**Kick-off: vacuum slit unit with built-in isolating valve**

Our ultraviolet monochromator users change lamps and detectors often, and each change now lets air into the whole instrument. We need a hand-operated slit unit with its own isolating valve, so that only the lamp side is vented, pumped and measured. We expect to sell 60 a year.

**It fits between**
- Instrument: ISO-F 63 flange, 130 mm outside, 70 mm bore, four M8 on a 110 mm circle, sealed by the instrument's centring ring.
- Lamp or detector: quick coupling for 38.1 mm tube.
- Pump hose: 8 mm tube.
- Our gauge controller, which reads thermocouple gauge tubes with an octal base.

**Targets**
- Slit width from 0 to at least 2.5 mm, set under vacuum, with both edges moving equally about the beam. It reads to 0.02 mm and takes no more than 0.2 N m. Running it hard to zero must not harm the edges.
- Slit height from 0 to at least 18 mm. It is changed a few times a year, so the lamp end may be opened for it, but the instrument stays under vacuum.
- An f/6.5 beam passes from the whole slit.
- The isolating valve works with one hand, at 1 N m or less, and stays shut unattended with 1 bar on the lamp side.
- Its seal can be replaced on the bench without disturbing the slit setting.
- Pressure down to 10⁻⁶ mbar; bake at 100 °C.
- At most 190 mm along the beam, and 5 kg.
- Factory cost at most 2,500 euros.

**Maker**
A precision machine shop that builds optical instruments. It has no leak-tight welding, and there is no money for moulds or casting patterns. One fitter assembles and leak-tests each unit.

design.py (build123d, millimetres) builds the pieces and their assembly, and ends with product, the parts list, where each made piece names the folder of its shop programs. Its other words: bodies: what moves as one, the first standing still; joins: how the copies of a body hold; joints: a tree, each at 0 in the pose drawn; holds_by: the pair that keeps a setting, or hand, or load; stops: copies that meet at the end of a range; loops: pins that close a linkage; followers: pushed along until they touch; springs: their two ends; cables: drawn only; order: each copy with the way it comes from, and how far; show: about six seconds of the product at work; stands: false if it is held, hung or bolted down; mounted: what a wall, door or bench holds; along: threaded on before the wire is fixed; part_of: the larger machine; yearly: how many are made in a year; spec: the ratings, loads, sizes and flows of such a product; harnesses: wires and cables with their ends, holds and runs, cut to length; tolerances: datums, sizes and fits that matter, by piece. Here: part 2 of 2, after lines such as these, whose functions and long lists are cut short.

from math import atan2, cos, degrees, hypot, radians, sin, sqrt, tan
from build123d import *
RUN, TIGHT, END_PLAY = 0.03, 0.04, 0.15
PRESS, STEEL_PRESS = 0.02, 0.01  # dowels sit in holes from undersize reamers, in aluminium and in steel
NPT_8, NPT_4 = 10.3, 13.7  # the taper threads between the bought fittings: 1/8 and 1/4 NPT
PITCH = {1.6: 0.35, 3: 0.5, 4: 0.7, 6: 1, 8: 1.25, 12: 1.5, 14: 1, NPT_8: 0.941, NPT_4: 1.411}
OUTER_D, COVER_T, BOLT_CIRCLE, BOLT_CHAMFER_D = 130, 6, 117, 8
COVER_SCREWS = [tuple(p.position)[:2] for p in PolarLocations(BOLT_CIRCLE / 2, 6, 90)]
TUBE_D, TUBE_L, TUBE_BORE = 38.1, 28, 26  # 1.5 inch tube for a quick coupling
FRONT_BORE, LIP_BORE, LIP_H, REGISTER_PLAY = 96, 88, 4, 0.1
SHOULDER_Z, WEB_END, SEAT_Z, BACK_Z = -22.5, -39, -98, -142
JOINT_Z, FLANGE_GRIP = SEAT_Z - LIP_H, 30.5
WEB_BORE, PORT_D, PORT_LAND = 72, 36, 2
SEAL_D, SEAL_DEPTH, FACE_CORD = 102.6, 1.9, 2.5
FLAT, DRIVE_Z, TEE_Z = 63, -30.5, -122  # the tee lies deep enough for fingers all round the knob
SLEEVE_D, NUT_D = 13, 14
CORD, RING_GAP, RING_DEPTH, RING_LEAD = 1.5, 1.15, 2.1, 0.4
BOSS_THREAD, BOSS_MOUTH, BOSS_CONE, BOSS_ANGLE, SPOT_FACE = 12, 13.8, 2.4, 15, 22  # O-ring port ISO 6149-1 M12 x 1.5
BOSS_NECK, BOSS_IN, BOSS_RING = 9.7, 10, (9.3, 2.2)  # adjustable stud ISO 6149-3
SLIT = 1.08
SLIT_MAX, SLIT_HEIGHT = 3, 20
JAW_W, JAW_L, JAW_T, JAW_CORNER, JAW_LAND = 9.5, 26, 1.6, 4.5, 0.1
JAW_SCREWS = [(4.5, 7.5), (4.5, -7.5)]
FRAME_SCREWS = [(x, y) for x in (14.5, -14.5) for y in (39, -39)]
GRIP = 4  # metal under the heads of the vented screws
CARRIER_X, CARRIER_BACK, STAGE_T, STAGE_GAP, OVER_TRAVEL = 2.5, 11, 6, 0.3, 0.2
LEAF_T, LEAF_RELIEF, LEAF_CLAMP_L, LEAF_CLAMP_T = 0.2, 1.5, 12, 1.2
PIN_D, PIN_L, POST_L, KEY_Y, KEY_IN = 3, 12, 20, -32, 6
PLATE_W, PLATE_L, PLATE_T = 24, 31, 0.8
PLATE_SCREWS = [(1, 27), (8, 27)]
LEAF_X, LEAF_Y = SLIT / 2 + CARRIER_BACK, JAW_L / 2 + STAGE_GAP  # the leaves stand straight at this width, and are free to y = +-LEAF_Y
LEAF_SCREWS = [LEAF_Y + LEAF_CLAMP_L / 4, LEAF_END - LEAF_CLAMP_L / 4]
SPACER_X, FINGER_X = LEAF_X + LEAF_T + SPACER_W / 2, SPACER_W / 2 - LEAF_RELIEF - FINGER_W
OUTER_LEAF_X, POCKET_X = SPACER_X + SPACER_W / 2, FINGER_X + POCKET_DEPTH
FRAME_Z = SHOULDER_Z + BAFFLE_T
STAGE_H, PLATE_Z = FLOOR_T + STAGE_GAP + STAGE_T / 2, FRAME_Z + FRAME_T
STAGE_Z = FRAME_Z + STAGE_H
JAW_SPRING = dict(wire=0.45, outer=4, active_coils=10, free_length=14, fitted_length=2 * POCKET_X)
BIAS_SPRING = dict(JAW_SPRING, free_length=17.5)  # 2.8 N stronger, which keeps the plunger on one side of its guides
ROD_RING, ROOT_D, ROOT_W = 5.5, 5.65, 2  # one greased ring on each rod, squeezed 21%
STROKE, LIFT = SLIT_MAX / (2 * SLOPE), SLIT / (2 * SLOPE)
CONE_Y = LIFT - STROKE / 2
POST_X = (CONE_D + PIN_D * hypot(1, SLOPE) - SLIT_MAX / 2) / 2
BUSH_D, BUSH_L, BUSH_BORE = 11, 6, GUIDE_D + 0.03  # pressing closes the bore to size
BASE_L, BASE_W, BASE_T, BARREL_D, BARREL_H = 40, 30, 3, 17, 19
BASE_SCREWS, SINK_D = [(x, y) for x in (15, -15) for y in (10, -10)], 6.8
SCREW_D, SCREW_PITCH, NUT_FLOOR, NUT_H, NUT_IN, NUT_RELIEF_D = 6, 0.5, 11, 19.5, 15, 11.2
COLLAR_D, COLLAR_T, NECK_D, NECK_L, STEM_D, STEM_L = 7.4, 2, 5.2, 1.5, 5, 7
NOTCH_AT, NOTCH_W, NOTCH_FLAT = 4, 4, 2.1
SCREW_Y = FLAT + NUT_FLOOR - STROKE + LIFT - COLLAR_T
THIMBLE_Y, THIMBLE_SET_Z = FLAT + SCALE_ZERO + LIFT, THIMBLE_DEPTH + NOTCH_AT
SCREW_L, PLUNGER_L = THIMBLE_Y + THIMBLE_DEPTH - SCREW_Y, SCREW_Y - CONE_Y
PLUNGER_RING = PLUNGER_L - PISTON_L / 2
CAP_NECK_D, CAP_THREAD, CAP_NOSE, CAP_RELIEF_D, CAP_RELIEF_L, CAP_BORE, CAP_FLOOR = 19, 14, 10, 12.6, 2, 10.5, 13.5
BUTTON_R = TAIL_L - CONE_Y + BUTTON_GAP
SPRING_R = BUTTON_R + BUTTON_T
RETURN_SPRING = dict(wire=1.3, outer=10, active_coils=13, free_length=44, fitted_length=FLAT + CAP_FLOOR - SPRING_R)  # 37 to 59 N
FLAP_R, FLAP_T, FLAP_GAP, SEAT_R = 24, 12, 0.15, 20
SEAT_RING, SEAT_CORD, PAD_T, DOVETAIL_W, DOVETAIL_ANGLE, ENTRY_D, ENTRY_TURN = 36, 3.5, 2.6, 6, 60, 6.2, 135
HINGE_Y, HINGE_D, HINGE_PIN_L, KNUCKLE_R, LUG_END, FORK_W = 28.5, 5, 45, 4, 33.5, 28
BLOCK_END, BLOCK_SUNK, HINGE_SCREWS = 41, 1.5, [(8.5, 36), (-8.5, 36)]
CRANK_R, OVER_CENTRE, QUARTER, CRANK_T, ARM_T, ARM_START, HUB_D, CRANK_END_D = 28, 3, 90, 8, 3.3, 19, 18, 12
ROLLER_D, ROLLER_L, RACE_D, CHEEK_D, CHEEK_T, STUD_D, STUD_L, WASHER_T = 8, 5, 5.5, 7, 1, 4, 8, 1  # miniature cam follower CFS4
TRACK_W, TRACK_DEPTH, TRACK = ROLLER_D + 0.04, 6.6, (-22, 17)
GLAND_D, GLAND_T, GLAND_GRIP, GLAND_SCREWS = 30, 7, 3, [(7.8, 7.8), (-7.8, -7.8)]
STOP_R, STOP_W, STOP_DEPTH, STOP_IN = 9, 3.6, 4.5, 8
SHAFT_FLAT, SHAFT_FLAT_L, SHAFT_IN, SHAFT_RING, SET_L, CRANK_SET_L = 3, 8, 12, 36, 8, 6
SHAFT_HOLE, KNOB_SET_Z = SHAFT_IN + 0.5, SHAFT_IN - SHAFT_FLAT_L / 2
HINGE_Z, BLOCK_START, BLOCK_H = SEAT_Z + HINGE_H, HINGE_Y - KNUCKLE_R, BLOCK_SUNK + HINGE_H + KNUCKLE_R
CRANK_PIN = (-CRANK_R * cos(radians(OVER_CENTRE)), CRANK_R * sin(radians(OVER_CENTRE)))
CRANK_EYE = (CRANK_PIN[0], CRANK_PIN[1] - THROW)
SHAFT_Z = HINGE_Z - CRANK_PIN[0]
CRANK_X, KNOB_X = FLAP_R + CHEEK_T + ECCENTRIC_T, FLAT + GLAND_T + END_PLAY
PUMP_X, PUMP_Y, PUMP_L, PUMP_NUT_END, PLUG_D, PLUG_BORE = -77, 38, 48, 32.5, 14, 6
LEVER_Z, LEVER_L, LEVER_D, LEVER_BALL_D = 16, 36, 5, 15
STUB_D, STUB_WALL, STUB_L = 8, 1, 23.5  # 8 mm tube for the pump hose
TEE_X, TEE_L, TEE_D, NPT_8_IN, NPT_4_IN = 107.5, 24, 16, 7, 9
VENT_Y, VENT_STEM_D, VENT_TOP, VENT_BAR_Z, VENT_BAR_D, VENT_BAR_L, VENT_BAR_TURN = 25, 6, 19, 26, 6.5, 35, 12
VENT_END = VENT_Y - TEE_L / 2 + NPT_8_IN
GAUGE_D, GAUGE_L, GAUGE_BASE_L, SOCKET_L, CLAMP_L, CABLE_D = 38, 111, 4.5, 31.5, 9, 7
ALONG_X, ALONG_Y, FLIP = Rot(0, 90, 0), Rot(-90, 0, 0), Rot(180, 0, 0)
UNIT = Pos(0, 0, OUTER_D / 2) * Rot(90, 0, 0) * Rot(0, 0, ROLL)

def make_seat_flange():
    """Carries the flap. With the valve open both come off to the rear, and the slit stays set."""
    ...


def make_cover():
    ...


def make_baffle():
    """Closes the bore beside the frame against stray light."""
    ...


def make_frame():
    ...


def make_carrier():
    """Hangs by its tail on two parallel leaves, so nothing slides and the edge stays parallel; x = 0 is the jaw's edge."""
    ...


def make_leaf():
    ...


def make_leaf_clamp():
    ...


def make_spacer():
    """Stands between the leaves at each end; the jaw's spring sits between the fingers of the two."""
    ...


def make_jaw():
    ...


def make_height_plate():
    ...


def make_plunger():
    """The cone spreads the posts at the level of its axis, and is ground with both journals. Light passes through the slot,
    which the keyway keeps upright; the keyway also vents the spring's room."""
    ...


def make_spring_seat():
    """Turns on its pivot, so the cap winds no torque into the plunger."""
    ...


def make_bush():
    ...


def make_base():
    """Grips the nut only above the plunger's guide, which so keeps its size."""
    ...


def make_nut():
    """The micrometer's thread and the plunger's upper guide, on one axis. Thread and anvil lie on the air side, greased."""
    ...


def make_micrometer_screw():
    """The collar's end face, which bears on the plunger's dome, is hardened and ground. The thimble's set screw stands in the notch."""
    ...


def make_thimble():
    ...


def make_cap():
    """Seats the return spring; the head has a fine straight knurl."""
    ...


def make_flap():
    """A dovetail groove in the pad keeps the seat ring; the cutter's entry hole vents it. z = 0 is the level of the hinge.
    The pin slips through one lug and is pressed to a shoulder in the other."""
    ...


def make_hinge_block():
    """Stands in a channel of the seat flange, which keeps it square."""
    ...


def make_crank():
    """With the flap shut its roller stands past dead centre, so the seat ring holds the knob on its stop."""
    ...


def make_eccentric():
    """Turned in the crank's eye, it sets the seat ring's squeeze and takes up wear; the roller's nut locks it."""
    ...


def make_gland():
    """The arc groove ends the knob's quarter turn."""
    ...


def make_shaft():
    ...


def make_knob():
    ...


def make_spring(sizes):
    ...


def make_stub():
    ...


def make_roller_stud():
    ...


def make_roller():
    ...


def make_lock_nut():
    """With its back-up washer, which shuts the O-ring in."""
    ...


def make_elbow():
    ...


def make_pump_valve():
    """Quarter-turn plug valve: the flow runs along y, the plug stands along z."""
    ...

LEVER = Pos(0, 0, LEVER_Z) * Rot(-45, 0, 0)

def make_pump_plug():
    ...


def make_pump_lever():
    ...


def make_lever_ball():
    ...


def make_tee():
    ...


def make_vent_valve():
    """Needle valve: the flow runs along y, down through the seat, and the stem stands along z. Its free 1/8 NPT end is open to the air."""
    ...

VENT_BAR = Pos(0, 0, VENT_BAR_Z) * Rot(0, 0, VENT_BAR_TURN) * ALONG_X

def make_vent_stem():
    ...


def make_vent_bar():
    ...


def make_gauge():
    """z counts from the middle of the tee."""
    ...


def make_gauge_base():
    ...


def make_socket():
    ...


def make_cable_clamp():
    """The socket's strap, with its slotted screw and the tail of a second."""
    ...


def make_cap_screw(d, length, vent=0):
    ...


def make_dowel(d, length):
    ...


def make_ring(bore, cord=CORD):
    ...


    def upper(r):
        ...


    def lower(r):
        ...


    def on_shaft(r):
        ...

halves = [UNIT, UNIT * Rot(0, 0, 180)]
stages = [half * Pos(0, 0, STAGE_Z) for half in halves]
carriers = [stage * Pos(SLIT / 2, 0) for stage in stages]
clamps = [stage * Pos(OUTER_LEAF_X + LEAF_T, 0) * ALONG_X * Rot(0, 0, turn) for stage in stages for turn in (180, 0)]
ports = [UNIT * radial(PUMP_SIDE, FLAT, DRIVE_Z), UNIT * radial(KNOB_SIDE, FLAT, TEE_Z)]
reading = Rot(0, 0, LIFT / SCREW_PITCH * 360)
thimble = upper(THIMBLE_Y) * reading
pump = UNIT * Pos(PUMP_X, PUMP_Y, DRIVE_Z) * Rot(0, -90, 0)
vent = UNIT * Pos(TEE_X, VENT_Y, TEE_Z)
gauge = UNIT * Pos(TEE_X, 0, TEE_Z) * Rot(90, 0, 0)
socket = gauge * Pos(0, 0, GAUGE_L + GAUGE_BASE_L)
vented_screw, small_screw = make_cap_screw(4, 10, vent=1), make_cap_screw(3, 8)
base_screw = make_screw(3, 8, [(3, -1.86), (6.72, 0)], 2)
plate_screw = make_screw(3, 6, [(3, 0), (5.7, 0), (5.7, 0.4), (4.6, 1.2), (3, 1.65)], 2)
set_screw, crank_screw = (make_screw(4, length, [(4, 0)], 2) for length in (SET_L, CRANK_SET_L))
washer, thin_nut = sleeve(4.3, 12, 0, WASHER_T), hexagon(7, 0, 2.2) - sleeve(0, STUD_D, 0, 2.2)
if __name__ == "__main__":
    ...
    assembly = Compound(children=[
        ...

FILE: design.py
        UNIT * make_cover(),  # Cover-1
        UNIT * make_seat_flange(),  # Seat flange-1
        *[UNIT * Pos(0, 0, z) * make_ring(FRONT_BORE, FACE_CORD) for z in (-COVER_T - SEAL_DEPTH / 2, JOINT_Z + SEAL_DEPTH / 2)],  # Cover O-ring
        *[UNIT * Pos(x, y) * make_cap_screw(6, 16) for x, y in COVER_SCREWS],  # Cover screw
        *[UNIT * Pos(x, y, JOINT_Z - FLANGE_GRIP) * FLIP * make_cap_screw(6, 40) for x, y in COVER_SCREWS],  # Flange screw
        UNIT * Pos(0, 0, SHOULDER_Z) * make_baffle(),  # Baffle-1
        UNIT * Pos(0, 0, FRAME_Z) * make_frame(),  # Frame-1
        *[UNIT * Pos(x, y, FRAME_Z + GRIP) * vented_screw for x, y in FRAME_SCREWS],  # Vented frame screw
        UNIT * Pos(0, KEY_Y, FRAME_Z + KEY_IN - PIN_L) * make_dowel(PIN_D, PIN_L),  # Key pin-1
        *[place * make_carrier() for place in carriers],  # Carrier
        *[place * Pos(POST_X, 0, STAGE_T / 2 - POST_L) * make_dowel(PIN_D, POST_L) for place in carriers],  # Post
        *[stage * Pos(x, 0) * ALONG_X * make_leaf() for stage in stages for x in (LEAF_X, OUTER_LEAF_X)],  # Leaf
        *[stage * Pos(SPACER_X, 0) * Rot(0, 0, turn) * make_spacer() for stage in stages for turn in (0, 180)],  # Spacer
        *[place * make_leaf_clamp() for place in clamps],  # Leaf clamp
        *[place * Pos(0, y, LEAF_CLAMP_T) * make_cap_screw(3, 30) for place in clamps for y in LEAF_SCREWS],  # Leaf screw
        stages[0] * Pos(SPACER_X - POCKET_X, 0) * ALONG_X * make_spring(BIAS_SPRING),  # Bias spring-1
        stages[1] * Pos(SPACER_X - POCKET_X, 0) * ALONG_X * make_spring(JAW_SPRING),  # Jaw spring-1
        *[place * Pos(0, 0, STAGE_T / 2) * make_jaw() for place in carriers],  # Jaw
        *[place * Pos(x, y, STAGE_T / 2 + JAW_T) * make_cap_screw(1.6, 5) for place in carriers for x, y in JAW_SCREWS],  # Jaw screw
        *[half * Pos(0, SLIT_HEIGHT / 2, PLATE_Z) * make_height_plate() for half in halves],  # Height plate
        *[half * Pos(x, y, PLATE_Z + PLATE_T) * plate_screw for half in halves for x, y in PLATE_SCREWS],  # Plate screw
        upper(CONE_Y) * make_plunger(),  # Cone plunger-1
        upper(CONE_Y + PLUNGER_RING) * make_ring(ROD_RING),  # Plunger O-ring-1
        lower(WEB_BORE / 2) * make_bush(),  # Guide bush-1
        lower(BUTTON_R) * make_spring_seat(),  # Spring seat-1
        lower(SPRING_R) * make_spring(RETURN_SPRING),  # Return spring-1
        lower(FLAT) * make_cap(),  # Spring cap-1
        lower(FLAT - RING_DEPTH / 2) * make_ring(CAP_THREAD),  # Cap O-ring-1
        upper(FLAT) * make_base(),  # Micrometer base-1
        *[upper(FLAT + BASE_T - 0.04) * Pos(x, y) * base_screw for x, y in BASE_SCREWS],  # Base screw
        upper(FLAT) * make_nut(),  # Micrometer nut-1
        upper(FLAT - RING_DEPTH / 2) * make_ring(NUT_D),  # Nut O-ring-1
        upper(SCREW_Y) * reading * make_micrometer_screw(),  # Micrometer screw-1
        thimble * make_thimble(),  # Thimble-1
        thimble * Pos(NOTCH_FLAT + SET_L, 0, THIMBLE_SET_Z) * ALONG_X * set_screw,  # Set screw, thread lock-1
        UNIT * Pos(0, 0, HINGE_Z) * make_flap(),  # Flap-1
        UNIT * Pos(0, 0, SEAT_Z + (FLAP_GAP + PAD_T) / 2) * make_ring(SEAT_RING, SEAT_CORD),  # Seat O-ring-1
        UNIT * Pos(0, 0, SEAT_Z - BLOCK_SUNK) * make_hinge_block(),  # Hinge block-1
        UNIT * Pos(-HINGE_PIN_L / 2, HINGE_Y, HINGE_Z) * ALONG_X * make_dowel(HINGE_D, HINGE_PIN_L),  # Hinge pin-1
        *[UNIT * Pos(x, y, SEAT_Z - BLOCK_SUNK + GRIP) * vented_screw for x, y in HINGE_SCREWS],  # Vented hinge screw
        on_shaft(CRANK_X) * make_crank(),  # Crank-1
        on_shaft(CRANK_X) * Pos(*CRANK_EYE) * make_eccentric(),  # Eccentric bush-1
        on_shaft(FLAP_R) * Pos(*CRANK_PIN) * make_roller_stud(),  # Roller stud-1
        on_shaft(FLAP_R) * Pos(*CRANK_PIN) * make_roller(),  # Roller-1
        on_shaft(CRANK_X + ARM_T) * Pos(*CRANK_PIN) * washer,  # Roller washer-1
        on_shaft(CRANK_X + ARM_T + WASHER_T) * Pos(*CRANK_PIN) * thin_nut,  # Roller nut, thread lock-1
        on_shaft(CRANK_X + CRANK_T / 2) * Pos(0, SHAFT_FLAT + CRANK_SET_L) * ALONG_Y * crank_screw,  # Crank screw, thread lock-1
        on_shaft(CRANK_X) * Rot(0, 0, 90) * make_shaft(),  # Valve shaft-1
        on_shaft(CRANK_X + SHAFT_RING) * make_ring(ROD_RING),  # Shaft O-ring-1
        on_shaft(FLAT) * make_gland(),  # Gland-1
        on_shaft(FLAT - RING_DEPTH / 2) * make_ring(SLEEVE_D),  # Sleeve O-ring-1
        *[on_shaft(FLAT + GLAND_GRIP) * Pos(x, y) * small_screw for x, y in GLAND_SCREWS],  # Gland screw
        on_shaft(KNOB_X) * make_knob(),  # Isolation knob-1
        on_shaft(KNOB_X + STOP_IN - PIN_L) * Pos(0, -STOP_R) * make_dowel(PIN_D, PIN_L),  # Stop pin-1
        on_shaft(KNOB_X + KNOB_SET_Z) * Pos(0, SHAFT_FLAT + SET_L) * ALONG_Y * set_screw,  # Set screw, thread lock-2
        UNIT * Pos(PUMP_X, 0, DRIVE_Z) * make_elbow(),  # Elbow-1
        ports[0] * make_lock_nut(),  # Elbow lock nut-1
        ports[1] * make_lock_nut(),  # Tee lock nut-1
        *[port * Pos(0, 0, -BOSS_CONE / 2) * make_ring(*BOSS_RING) for port in ports],  # Port O-ring
        pump * make_pump_valve(),  # Pump valve-1
        pump * make_pump_plug(),  # Pump valve plug-1
        pump * LEVER * make_pump_lever(),  # Pump valve lever-1
        pump * LEVER * Pos(0, 0, LEVER_L) * make_lever_ball(),  # Lever ball-1
        pump * Pos(0, PUMP_L / 2) * ALONG_Y * make_stub(),  # Pump stub-1
        UNIT * Pos(TEE_X, 0, TEE_Z) * make_tee(),  # Tee-1
        vent * make_vent_valve(),  # Vent valve-1
        vent * make_vent_stem(),  # Vent stem-1
        vent * VENT_BAR * make_vent_bar(),  # Vent handle-1
        gauge * make_gauge(),  # Gauge tube-1
        socket * make_gauge_base(),  # Gauge base-1
        socket * make_socket(),  # Gauge socket-1
        socket * Pos(0, 0, SOCKET_L) * make_cable_clamp(),  # Cable clamp-1
    ])


def at(x, y, z):
    return list((UNIT * Pos(x, y, z)).position)


def way(x, y, z):
    return list(Vector(at(x, y, z)) - UNIT.position)


def copies(name, count):
    return [f"{name}-{n + 1}" for n in range(count)]


def put(names, direction, travel):
    return {"put": [names] if isinstance(names, str) else names, "from": direction, "travel": travel}


def group(name, first, *steps):
    return {"group": name, "steps": [{"put": [first] if isinstance(first, str) else first}, *steps]}


def made(folder, material, finish, **more):
    return {"folder": folder, "material": material, "finish": finish, **more}


def bought(name, material="stainless steel 304", finish="stainless steel", **more):
    return {"bought": name, "material": material, "finish": finish, **more}


def o_ring(bore, cord=CORD):
    return bought(f"ORING {bore}x{cord}", "rubber FKM", "black rubber")


def dowel(d, length):
    return bought(f"hardened dowel pin ISO 8734 C1 {d} m6 x {length}", HARD)


def thread(male, d, start, end, pitch=None):
    return {"male": male, "d": d, "pitch": pitch or PITCH[d], "from": start, "to": end}


ALU, STEEL, BRONZE, HARD = "aluminium 6061-T6", "stainless steel 304", "phosphor bronze", "stainless steel 420"
TOUGH, BEARING = "stainless steel 17-4PH", "stainless steel 440C"  # the 17-4PH is bought aged, H1150
RED, BLACK, BRIGHT = "#8e1512 anodised aluminium", "#1a1a1a anodised aluminium", "stainless steel"
DARK = "#3a3e46 nickel"  # black nickel, against stray light
VENTED = bought("vented socket cap screw M4 x 10, drilled through", threads=[thread(True, 4, [0, 0, 0], [0, 0, -10])])
FOLLOWER = "stainless needle cam follower CFS4, 8 x 5, stud M4, vacuum grease"
ELBOW = "adjustable elbow, O-ring stud ISO 6149 M12 x 1.5 with lock nut, to 1/4 NPT"
TEE = "adjustable long branch tee 1/8 NPT, O-ring stud ISO 6149 M12 x 1.5 with lock nut"
LOCK_THREAD = [thread(False, BOSS_THREAD, [0, 0, 1], [0, 0, 6])]
PUMP_VALVE = "quarter-turn vacuum plug valve, 1/4 NPT to 8 mm tube"
VENT_VALVE = "needle valve 1/8 NPT with bar handle"
GAUGE = "thermocouple vacuum gauge tube 0.001 to 1 Torr, 0.1 W, 1/8 NPT, octal base"
SOCKET = "octal cable socket with cap and clamp"
FRONT, BACK = way(0, 0, 1), way(0, 0, -1)
TO_KNOB, TO_THIMBLE, TO_PUMP, TO_CAP = way(1, 0, 0), way(0, 1, 0), way(-1, 0, 0), way(0, -1, 0)
SHUT, WIDE = -LIFT / SCREW_PITCH * 360, (STROKE - LIFT) / SCREW_PITCH * 360
SOCKET_Y, STUB_END = -GAUGE_L - GAUGE_BASE_L, PUMP_Y + PUMP_L / 2 + STUB_L
CORES = [("HEATER_A", "3", "black", 0.02), ("HEATER_B", "5", "white", 0.02),
         ("TC_PLUS", "7", "red", 0.001), ("TC_MINUS", "1", "blue", 0.001)]
FLAP_DIP, FLAP_SWING = (degrees(atan2(SHAFT_Z - HINGE_Z - CRANK_R * cos(a), HINGE_Y - CRANK_R * sin(a)))
                        for a in (0, radians(QUARTER - OVER_CENTRE)))  # at the crank's dead centre, and open
SIDES, JAW_SPRINGS = ((1, 1), (2, -1)), {1: "Bias spring-1", 2: "Jaw spring-1"}
MOUTH, ROLLER_AT = at(0, 0, TUBE_L - 5), at(FLAP_R - ROLLER_L / 2, -CRANK_PIN[1], HINGE_Z)

product = {
    "name": "Vacuum slit assembly with isolation valve",
    "yearly": 60,
    "part_of": "vacuum monochromator",
    "stands": False,
    "mounted": ["Seat flange-1"],
    "pieces": {
        "Body": made("body", ALU, "aluminium"),
        "Cover": made("cover", ALU, "aluminium"),
        "Seat flange": made("seat_flange", ALU, "aluminium"),
        "Baffle": made("baffle", STEEL, DARK),
        "Frame": made("frame", ALU, DARK),
        "Carrier": made("carrier", ALU, DARK),
        "Leaf": made("leaf", "stainless spring steel 301", BRIGHT, flexible=True),
        "Spacer": made("spacer", ALU, DARK),
        "Leaf clamp": made("leaf_clamp", STEEL, BRIGHT),
        "Jaw": made("jaw", HARD, BRIGHT),
        "Jaw spring": made("jaw_spring", STEEL, BRIGHT),
        "Bias spring": made("bias_spring", STEEL, BRIGHT),
        "Height plate": made("height_plate", STEEL, DARK),
        "Cone plunger": made("cone_plunger", HARD, BRIGHT),
        "Spring seat": made("spring_seat", BRONZE, "bronze"),
        "Guide bush": made("guide_bush", BRONZE, "bronze"),
        "Return spring": made("return_spring", STEEL, BRIGHT),
        "Spring cap": made("spring_cap", ALU, RED, threads=[thread(True, CAP_THREAD, [0, 0, -RING_DEPTH - CAP_RELIEF_L], [0, 0, -CAP_NOSE])]),
        "Micrometer base": made("micrometer_base", ALU, BLACK),
        "Micrometer nut": made("micrometer_nut", BRONZE, "bronze",
                               threads=[thread(False, SCREW_D, [0, 0, NUT_FLOOR], [0, 0, NUT_H], SCREW_PITCH)]),
        "Micrometer screw": made("micrometer_screw", BEARING, BRIGHT,
                                 threads=[thread(True, SCREW_D, [0, 0, COLLAR_T + NECK_L], [0, 0, SCREW_L], SCREW_PITCH)]),
        "Thimble": made("thimble", ALU, RED),
        "Flap": made("flap", TOUGH, BRIGHT),
        "Hinge block": made("hinge_block", BRONZE, "bronze"),
        "Crank": made("crank", STEEL, BRIGHT),
        "Eccentric bush": made("eccentric_bush", BRONZE, "bronze"),
        "Valve shaft": made("valve_shaft", TOUGH, BRIGHT),
        "Gland": made("gland", BRONZE, "bronze"),
        "Isolation knob": made("isolation_knob", ALU, BLACK),
        "Pump stub": made("pump_stub", "copper", "copper"),
        "Cover screw": bought("ISO4762 M6x16", "alloy steel 42CrMo4", "blackened steel"),
        "Flange screw": bought("ISO4762 M6x40", "alloy steel 42CrMo4", "blackened steel"),
        "Vented frame screw": VENTED,
        "Vented hinge screw": VENTED,
        "Leaf screw": bought("ISO4762 M3x30"),
        "Gland screw": bought("ISO4762 M3x8"),
        "Jaw screw": bought("ISO4762 M1.6x5"),
        "Plate screw": bought("ISO7380 M3x6"),
        "Base screw": bought("ISO10642 M3x8"),
        "Set screw, thread lock": bought("ISO4026 M4x8"),
        "Crank screw, thread lock": bought("ISO4026 M4x6"),  # a vacuum grade
        "Post": dowel(PIN_D, POST_L),
        "Key pin": dowel(PIN_D, PIN_L),
        "Stop pin": dowel(PIN_D, PIN_L),
        "Hinge pin": dowel(HINGE_D, HINGE_PIN_L),
        "Roller stud": bought(FOLLOWER, BEARING, threads=[thread(True, STUD_D, [0, 0, CHEEK_T + STUD_L / 2], [0, 0, CHEEK_T + STUD_L])]),
        "Roller": bought(FOLLOWER, BEARING),
        "Roller washer": bought("large washer ISO 7093-1, 4.3 x 12 x 1"),
        "Roller nut, thread lock": bought("ISO4035 M4"),  # a vacuum grade
        "Cover O-ring": o_ring(FRONT_BORE, FACE_CORD),
        "Seat O-ring": o_ring(SEAT_RING, SEAT_CORD),  # 60 Shore A: about 230 N at its 21% squeeze
        "Sleeve O-ring": o_ring(SLEEVE_D),
        "Nut O-ring": o_ring(NUT_D),
        "Cap O-ring": o_ring(CAP_THREAD),
        "Plunger O-ring": o_ring(ROD_RING),
        "Shaft O-ring": o_ring(ROD_RING),
        "Port O-ring": o_ring(*BOSS_RING),
        "Elbow lock nut": bought(ELBOW, finish="black paint", grams=6, threads=LOCK_THREAD),
        "Tee lock nut": bought(TEE, grams=6, threads=LOCK_THREAD),
        "Elbow": bought(ELBOW, finish="black paint", grams=45, threads=[
            thread(True, BOSS_THREAD, [-PUMP_X - FLAT + 3.5, 0, 0], [-PUMP_X - FLAT + BOSS_IN, 0, 0]),
            thread(True, BOSS_THREAD, [-PUMP_X - FLAT - 7, 0, 0], [-PUMP_X - FLAT - 1, 0, 0]),
            thread(True, NPT_4, [0, PUMP_Y - PUMP_L / 2 - 2, 0], [0, PUMP_Y - PUMP_L / 2 + NPT_4_IN, 0])]),
        "Pump valve": bought(PUMP_VALVE, finish="black paint", grams=95,
                             threads=[thread(False, NPT_4, [0, -PUMP_L / 2, 0], [0, NPT_4_IN + 2 - PUMP_L / 2, 0])]),
        "Pump valve plug": bought(PUMP_VALVE, finish="black paint", grams=30),
        "Pump valve lever": bought(PUMP_VALVE, grams=5, threads=[thread(True, LEVER_D, [0, 0, LEVER_L - 9], [0, 0, LEVER_L], 0.8)]),
        "Lever ball": bought(PUMP_VALVE, "bakelite", "black plastic", grams=3,
                             threads=[thread(False, LEVER_D, [0, 0, -7], [0, 0, 2], 0.8)]),
        "Tee": bought(TEE, grams=50, threads=[
            thread(True, BOSS_THREAD, [FLAT - TEE_X - 3.5, 0, 0], [FLAT - TEE_X - BOSS_IN, 0, 0]),
            thread(True, BOSS_THREAD, [FLAT - TEE_X + 10, 0, 0], [FLAT - TEE_X + 1, 0, 0]),
            *[thread(False, NPT_8, [0, s * TEE_L / 2, 0], [0, s * (TEE_L / 2 - NPT_8_IN - 1.5), 0]) for s in (1, -1)]]),
        "Vent valve": bought(VENT_VALVE, grams=80, threads=[  # the free end has the same pipe thread
            thread(True, NPT_8, [0, 8 - VENT_END, 0], [0, -VENT_END, 0]),
            thread(False, VENT_STEM_D, [0, 0, 8], [0, 0, VENT_TOP])]),
        "Vent stem": bought(VENT_VALVE, grams=10, threads=[thread(True, VENT_STEM_D, [0, 0, 9], [0, 0, VENT_TOP + 1])]),
        "Vent handle": bought(VENT_VALVE, ALU, "#2c4466 anodised aluminium", grams=2),
        "Gauge tube": bought(GAUGE, finish="nickel", grams=85, threads=[thread(True, NPT_8, [0, 0, 20], [0, 0, TEE_L / 2 - NPT_8_IN])]),
        "Gauge base": bought(GAUGE, "bakelite", "black plastic", grams=10),
        "Gauge socket": bought(SOCKET, "bakelite", "black plastic", grams=22),
        "Cable clamp": bought(SOCKET, grams=5),
    },
    "bodies": {
        "housing": ["Body-1"],
        "thimble": ["Thimble-1", "Micrometer screw-1", "Set screw, thread lock-1"],
        "plunger": ["Cone plunger-1", "Plunger O-ring-1", "Spring seat-1"],
        **{f"jaw {n}": [f"Carrier-{n}", f"Post-{n}", f"Jaw-{n}", f"Jaw screw-{2 * n - 1}", f"Jaw screw-{2 * n}", f"Spacer-{2 * n - 1}",
                        f"Leaf clamp-{2 * n - 1}", f"Leaf screw-{4 * n - 3}", f"Leaf screw-{4 * n - 2}"] for n in (1, 2)},
        **{f"height {n}": [f"Height plate-{n}"] for n in (1, 2)},
        "crank": ["Valve shaft-1", "Crank-1", "Eccentric bush-1", "Roller stud-1", "Roller washer-1", "Roller nut, thread lock-1",
                  "Isolation knob-1", "Stop pin-1", "Crank screw, thread lock-1", "Set screw, thread lock-2", "Shaft O-ring-1"],
        "roller": ["Roller-1"],
        "flap": ["Flap-1", "Seat O-ring-1", "Hinge pin-1"],
        "pump lever": ["Pump valve plug-1", "Pump valve lever-1", "Lever ball-1"],
        "vent stem": ["Vent stem-1", "Vent handle-1"],
    },
    "joins": [
        ["Guide bush-1", "Body-1", "press"], ["Micrometer nut-1", "Micrometer base-1", "press"], ["Key pin-1", "Frame-1", "press"],
        *[[f"Post-{n}", f"Carrier-{n}", "press"] for n in (1, 2)],
        ["Hinge pin-1", "Flap-1", "press"], ["Stop pin-1", "Isolation knob-1", "press"],
        ["Pump stub-1", "Pump valve-1", "crimp"],  # the valve's nut swages a ferrule onto the tube
        ["Gauge socket-1", "Gauge base-1", "clamp"],  # sprung contacts grip the pins, and it pulls off by hand
        ["Pump valve lever-1", "Pump valve plug-1", "press"], ["Vent handle-1", "Vent stem-1", "press"],  # fixed as sold
    ],
    "joints": [
        {"name": "width", "type": "screw", "on": "housing", "moves": "thimble", "at": at(0, SCREW_Y, DRIVE_Z), "axis": TO_THIMBLE,
         "pitch": SCREW_PITCH, "range": [SHUT, WIDE]},
        {"name": "plunger", "type": "slide", "on": "housing", "moves": "plunger", "at": at(0, 0, DRIVE_Z), "axis": TO_THIMBLE,
         "range": [-LIFT, STROKE - LIFT]},
        *[{"name": f"jaw {n}", "type": "slide", "on": "housing", "moves": f"jaw {n}", "at": at(s * (LEAF_X + LEAF_T / 2), 0, STAGE_Z),
           "axis": way(s, 0, 0), "range": [-SLIT / 2, (SLIT_MAX - SLIT) / 2]} for n, s in SIDES],
        # The plates are set against the frame's scales with the cover off, and each is clamped by two screws
        *[{"name": f"height {n}", "type": "slide", "on": "housing", "moves": f"height {n}", "at": at(0, s * SLIT_HEIGHT, PLATE_Z),
           "axis": way(0, s, 0), "range": [-SLIT_HEIGHT / 2, 0], "holds_by": [f"Plate screw-{2 * n}", f"Height plate-{n}"]} for n, s in SIDES],
        {"name": "isolation", "type": "hinge", "on": "housing", "moves": "crank", "at": at(FLAT, 0, SHAFT_Z), "axis": TO_KNOB,
         "range": [0, QUARTER], "holds_by": ["Shaft O-ring-1", "Gland-1"]},  # open, the crank is at its second dead centre
        {"name": "roller", "type": "hinge", "on": "crank", "moves": "roller", "at": ROLLER_AT, "axis": TO_KNOB},
        {"name": "flap", "type": "hinge", "on": "housing", "moves": "flap", "at": at(0, HINGE_Y, HINGE_Z), "axis": TO_PUMP,
         "range": [FLAP_DIP, FLAP_SWING]},
        {"name": "pump", "type": "hinge", "on": "housing", "moves": "pump lever", "at": at(PUMP_X, PUMP_Y, DRIVE_Z), "axis": TO_KNOB,
         "range": [0, QUARTER], "holds_by": ["Pump valve plug-1", "Pump valve-1"]},  # by the valve's own seals and stops
        {"name": "vent", "type": "screw", "on": "housing", "moves": "vent stem", "at": at(TEE_X, VENT_Y, TEE_Z), "axis": FRONT,
         "pitch": PITCH[VENT_STEM_D], "range": [0, 1080]},
    ],
    "stops": [
        {"joint": "width", "at": SHUT, "between": ["Thimble-1", "Micrometer nut-1"]},
        {"joint": "width", "at": WIDE, "between": ["Micrometer screw-1", "Micrometer nut-1"]},
        *[{"joint": "isolation", "at": end, "between": ["Stop pin-1", "Gland-1"]} for end in (0, QUARTER)],
        {"joint": "vent", "at": 0, "between": ["Vent stem-1", "Vent valve-1"]},
    ],
    "loops": [{"between": ["flap", "crank"], "type": "slot", "at": ROLLER_AT, "axis": TO_KNOB, "along": TO_THIMBLE}],
    "followers": [
        {"joint": "plunger", "between": ["Cone plunger-1", "Micrometer screw-1"], "toward": 1},
        *[{"joint": f"jaw {n}", "between": [f"Post-{n}", "Cone plunger-1"], "toward": -1} for n in (1, 2)],
    ],
    "springs": [
        {"copy": "Return spring-1", "from": ["plunger", at(0, -SPRING_R, DRIVE_Z)], "to": ["housing", at(0, -FLAT - CAP_FLOOR, DRIVE_Z)]},
        *[{"copy": JAW_SPRINGS[n], "from": [f"jaw {n}", at(s * (SPACER_X - POCKET_X), 0, STAGE_Z)],
           "to": ["housing", at(s * (SPACER_X + POCKET_X), 0, STAGE_Z)]} for n, s in SIDES],
        *[{"copy": f"Leaf-{2 * n - k}", "from": ["housing", at(s * (x + LEAF_T / 2), s * LEAF_Y, STAGE_Z)],
           "to": [f"jaw {n}", at(s * (x + LEAF_T / 2), -s * LEAF_Y, STAGE_Z)]} for n, s in SIDES for k, x in enumerate((OUTER_LEAF_X, LEAF_X))],
    ],
    # The lead runs on to a controller outside the product, and is unplugged for baking; only its first length is drawn
    "harnesses": [{
        "name": "Gauge lead",
        "ends": {"socket": {"on": "Gauge base-1", "drawn": "Gauge socket-1", "by": "octal 8", "at": at(TEE_X, SOCKET_Y - SOCKET_L + 1, TEE_Z), "out": TO_CAP},
                 "controller": {"by": "open", "at": at(145, -200, TEE_Z), "out": way(-0.7, 0.7, 0)}},
        "holds": {"clamp": {"by": "Cable clamp-1", "at": at(TEE_X, SOCKET_Y - SOCKET_L - CLAMP_L / 2, TEE_Z), "along": TO_CAP}},
        "runs": [["socket", 5, "clamp", 64, "controller"]],
        "cables": [{"kind": "4x0.25 cable", "d": CABLE_D, "from": "socket", "to": "controller",
                    "cores": [[net, pin, pin, colour, amps] for net, pin, colour, amps in CORES]}],
    }],
    # Threaded pieces are screwed in along their moves, the fittings' taper threads with PTFE tape; the rings are greased
    "order": [
        {"put": ["Body-1"]},
        put("Guide bush-1", TO_CAP, 35),
        group("flap", "Flap-1", put("Seat O-ring-1", BACK, 10), put("Hinge block-1", TO_THIMBLE, 20), put("Hinge pin-1", TO_PUMP, 50)),
        group("seat", "Seat flange-1", put("@flap", FRONT, 20), put(copies("Vented hinge screw", 2), FRONT, 25)),
        put("Cover O-ring-2", BACK, 10), put("@seat", BACK, 30), put(copies("Flange screw", 6), BACK, 50),
        group("crank", "Crank-1", put("Eccentric bush-1", TO_PUMP, 10), put(["Roller stud-1", "Roller-1"], TO_PUMP, 15),
              put("Roller washer-1", TO_KNOB, 10), put("Roller nut, thread lock-1", TO_KNOB, 10)),
        {"put": ["@crank"], "path": [way(TRACK_DEPTH, 0, 0), way(0, 0, FLAP_T + 0.5), way(-FLAP_R, 0, 0), way(0, 0, 80)]},
        group("gland", "Gland-1", put("Sleeve O-ring-1", TO_PUMP, 45)),
        put("@gland", TO_KNOB, 45), put(copies("Gland screw", 2), TO_KNOB, 20),
        group("shaft", "Valve shaft-1", put("Shaft O-ring-1", TO_KNOB, 30)),
        put("@shaft", TO_KNOB, 60), {"put": ["Crank screw, thread lock-1"], "path": [way(0, -8, 0), way(-FLAP_R, 0, 0), way(0, 0, 65)]},
        group("plunger", "Cone plunger-1", put("Plunger O-ring-1", TO_THIMBLE, 15)),
        group("micrometer", "Micrometer base-1", put("Micrometer nut-1", TO_CAP, 25), put("Nut O-ring-1", TO_CAP, 25),
              put("Micrometer screw-1", TO_CAP, 55), put("@plunger", TO_CAP, 30)),
        put("@micrometer", TO_THIMBLE, 120), put(copies("Base screw", 4), TO_THIMBLE, 30),
        put("Spring seat-1", TO_CAP, 30), put("Return spring-1", TO_CAP, 25),
        group("cap", "Spring cap-1", put("Cap O-ring-1", TO_THIMBLE, 15)), put("@cap", TO_CAP, 30),
        *[group(f"carrier {n}", f"Carrier-{n}", put(f"Post-{n}", BACK, 12)) for n in (1, 2)],
        # Each stage is clamped with its carrier on a shim, which is then drawn out.
        group("slit", "Frame-1", put("Key pin-1", BACK, 10), *[step for n, s in SIDES for step in (
            put(f"@carrier {n}", FRONT, 30),
            *[put(names, way(s, 0, 0), 40) for names in (
                f"Leaf-{2 * n - 1}", f"Spacer-{2 * n - 1}", JAW_SPRINGS[n], f"Spacer-{2 * n}", f"Leaf-{2 * n}",
                copies("Leaf clamp", 2 * n)[-2:], copies("Leaf screw", 4 * n)[-4:])])]),
        put("Baffle-1", FRONT, 25), put("@slit", FRONT, 35), put(copies("Vented frame screw", 4), FRONT, 30),
        put(copies("Jaw", 2), FRONT, 15), put(copies("Jaw screw", 4), FRONT, 15),
        put("Thimble-1", TO_THIMBLE, 30), put("Set screw, thread lock-1", way(-sin(radians(SHUT)), 0, cos(radians(SHUT))), 15),
        put(copies("Height plate", 2), FRONT, 15), put(copies("Plate screw", 4), FRONT, 15),
        group("pump", ["Elbow-1", "Elbow lock nut-1"], put("Port O-ring-1", TO_KNOB, 15),
              put(["Pump valve-1", "Pump valve plug-1", "Pump valve lever-1", "Lever ball-1"], TO_THIMBLE, 15)), put("@pump", TO_PUMP, 15),
        put("Cover O-ring-1", FRONT, 10), put("Cover-1", FRONT, 15), put(copies("Cover screw", 6), FRONT, 25),
        group("tee", ["Tee-1", "Tee lock nut-1"], put("Port O-ring-2", TO_PUMP, 15)), put("@tee", TO_KNOB, 15),
        put(["Vent valve-1", "Vent stem-1", "Vent handle-1"], TO_THIMBLE, 15), put(["Gauge tube-1", "Gauge base-1"], TO_CAP, 15),
        group("knob", "Isolation knob-1", put("Stop pin-1", TO_PUMP, 12)), put("@knob", TO_KNOB, 45), put("Set screw, thread lock-2", TO_CAP, 15),
        put("Pump stub-1", TO_THIMBLE, 15), put(["Gauge socket-1", "Cable clamp-1"], TO_CAP, 20),
    ],
    "tolerances": {
        "Guide bush": {"features": [{"at": [(BUSH_D + TIGHT) / 2, 0, BUSH_L / 2], "size": "js6"}]},
        "Micrometer nut": {"features": [{"at": [(BUSH_D + TIGHT) / 2, 0, (NUT_FLOOR + BARREL_H) / 2], "size": "js6"}]},
        "Flap": {"features": [{"at": [(FORK_W + HINGE_PIN_L) / 4, HINGE_Y, (HINGE_D - STEEL_PRESS) / 2], "size": "H6"}]},  # 6 to 22 um on the m6 pin
    },
    "show": [
        {"move": {"pump": QUARTER}, "seconds": 0.8},
        {"move": {"isolation": QUARTER}, "seconds": 1},
        {"move": {"width": WIDE}, "seconds": 1.5},
        {"move": {"width": SHUT / 2}, "seconds": 1.5},
        {"move": {"isolation": 0}, "seconds": 0.8},
        {"move": {"vent": 720}, "seconds": 0.8},
    ],
    "spec": {
        "mates": [["Seat flange-1", "ISO-F63 flange", at(0, 0, BACK_Z), BACK], ["Cover-1", "tube 38.1", at(0, 0, TUBE_L), FRONT],
                  ["Pump stub-1", "tube 8", at(PUMP_X, STUB_END, DRIVE_Z), TO_THIMBLE], ["Vent valve-1", "NPT 1/8"]],
        "vacuum": ["Body-1", "Cover-1", "Seat flange-1"], "mbar": 1e-6, "bake_c": 100, "range_c": [15, 40], "grams": 4300,
        "loads": [{"in": "Body-1", "bar": 1}, {"joint": "isolation", "newton_metres": 1}, {"joint": "width", "newton_metres": 0.2}],
        "work": [{"drive": "width", "by": "finger", "out": "jaw 1", "travel": SLIT_MAX / 2},
                 {"drive": "isolation", "by": "hand", "out": "flap", "travel": FLAP_SWING}],
        "flows": [
            {"of": "air", "bar": 1, "in": MOUTH, "out": at(0, 0, SEAT_Z - 8),
             "open": {"isolation": QUARTER, "pump": QUARTER}, "shut": {"isolation": 0, "pump": QUARTER}},
            {"of": "air", "bar": 1, "in": MOUTH, "out": at(PUMP_X, STUB_END - 3, DRIVE_Z),
             "open": {"pump": 0}, "shut": {"pump": QUARTER}},
            {"of": "air", "bar": 1, "in": at(TEE_X, VENT_Y + 16, TEE_Z + 2.2), "out": MOUTH,
             "open": {"vent": 1080, "pump": QUARTER}, "shut": {"vent": 0, "pump": QUARTER}},
        ],
    },
}
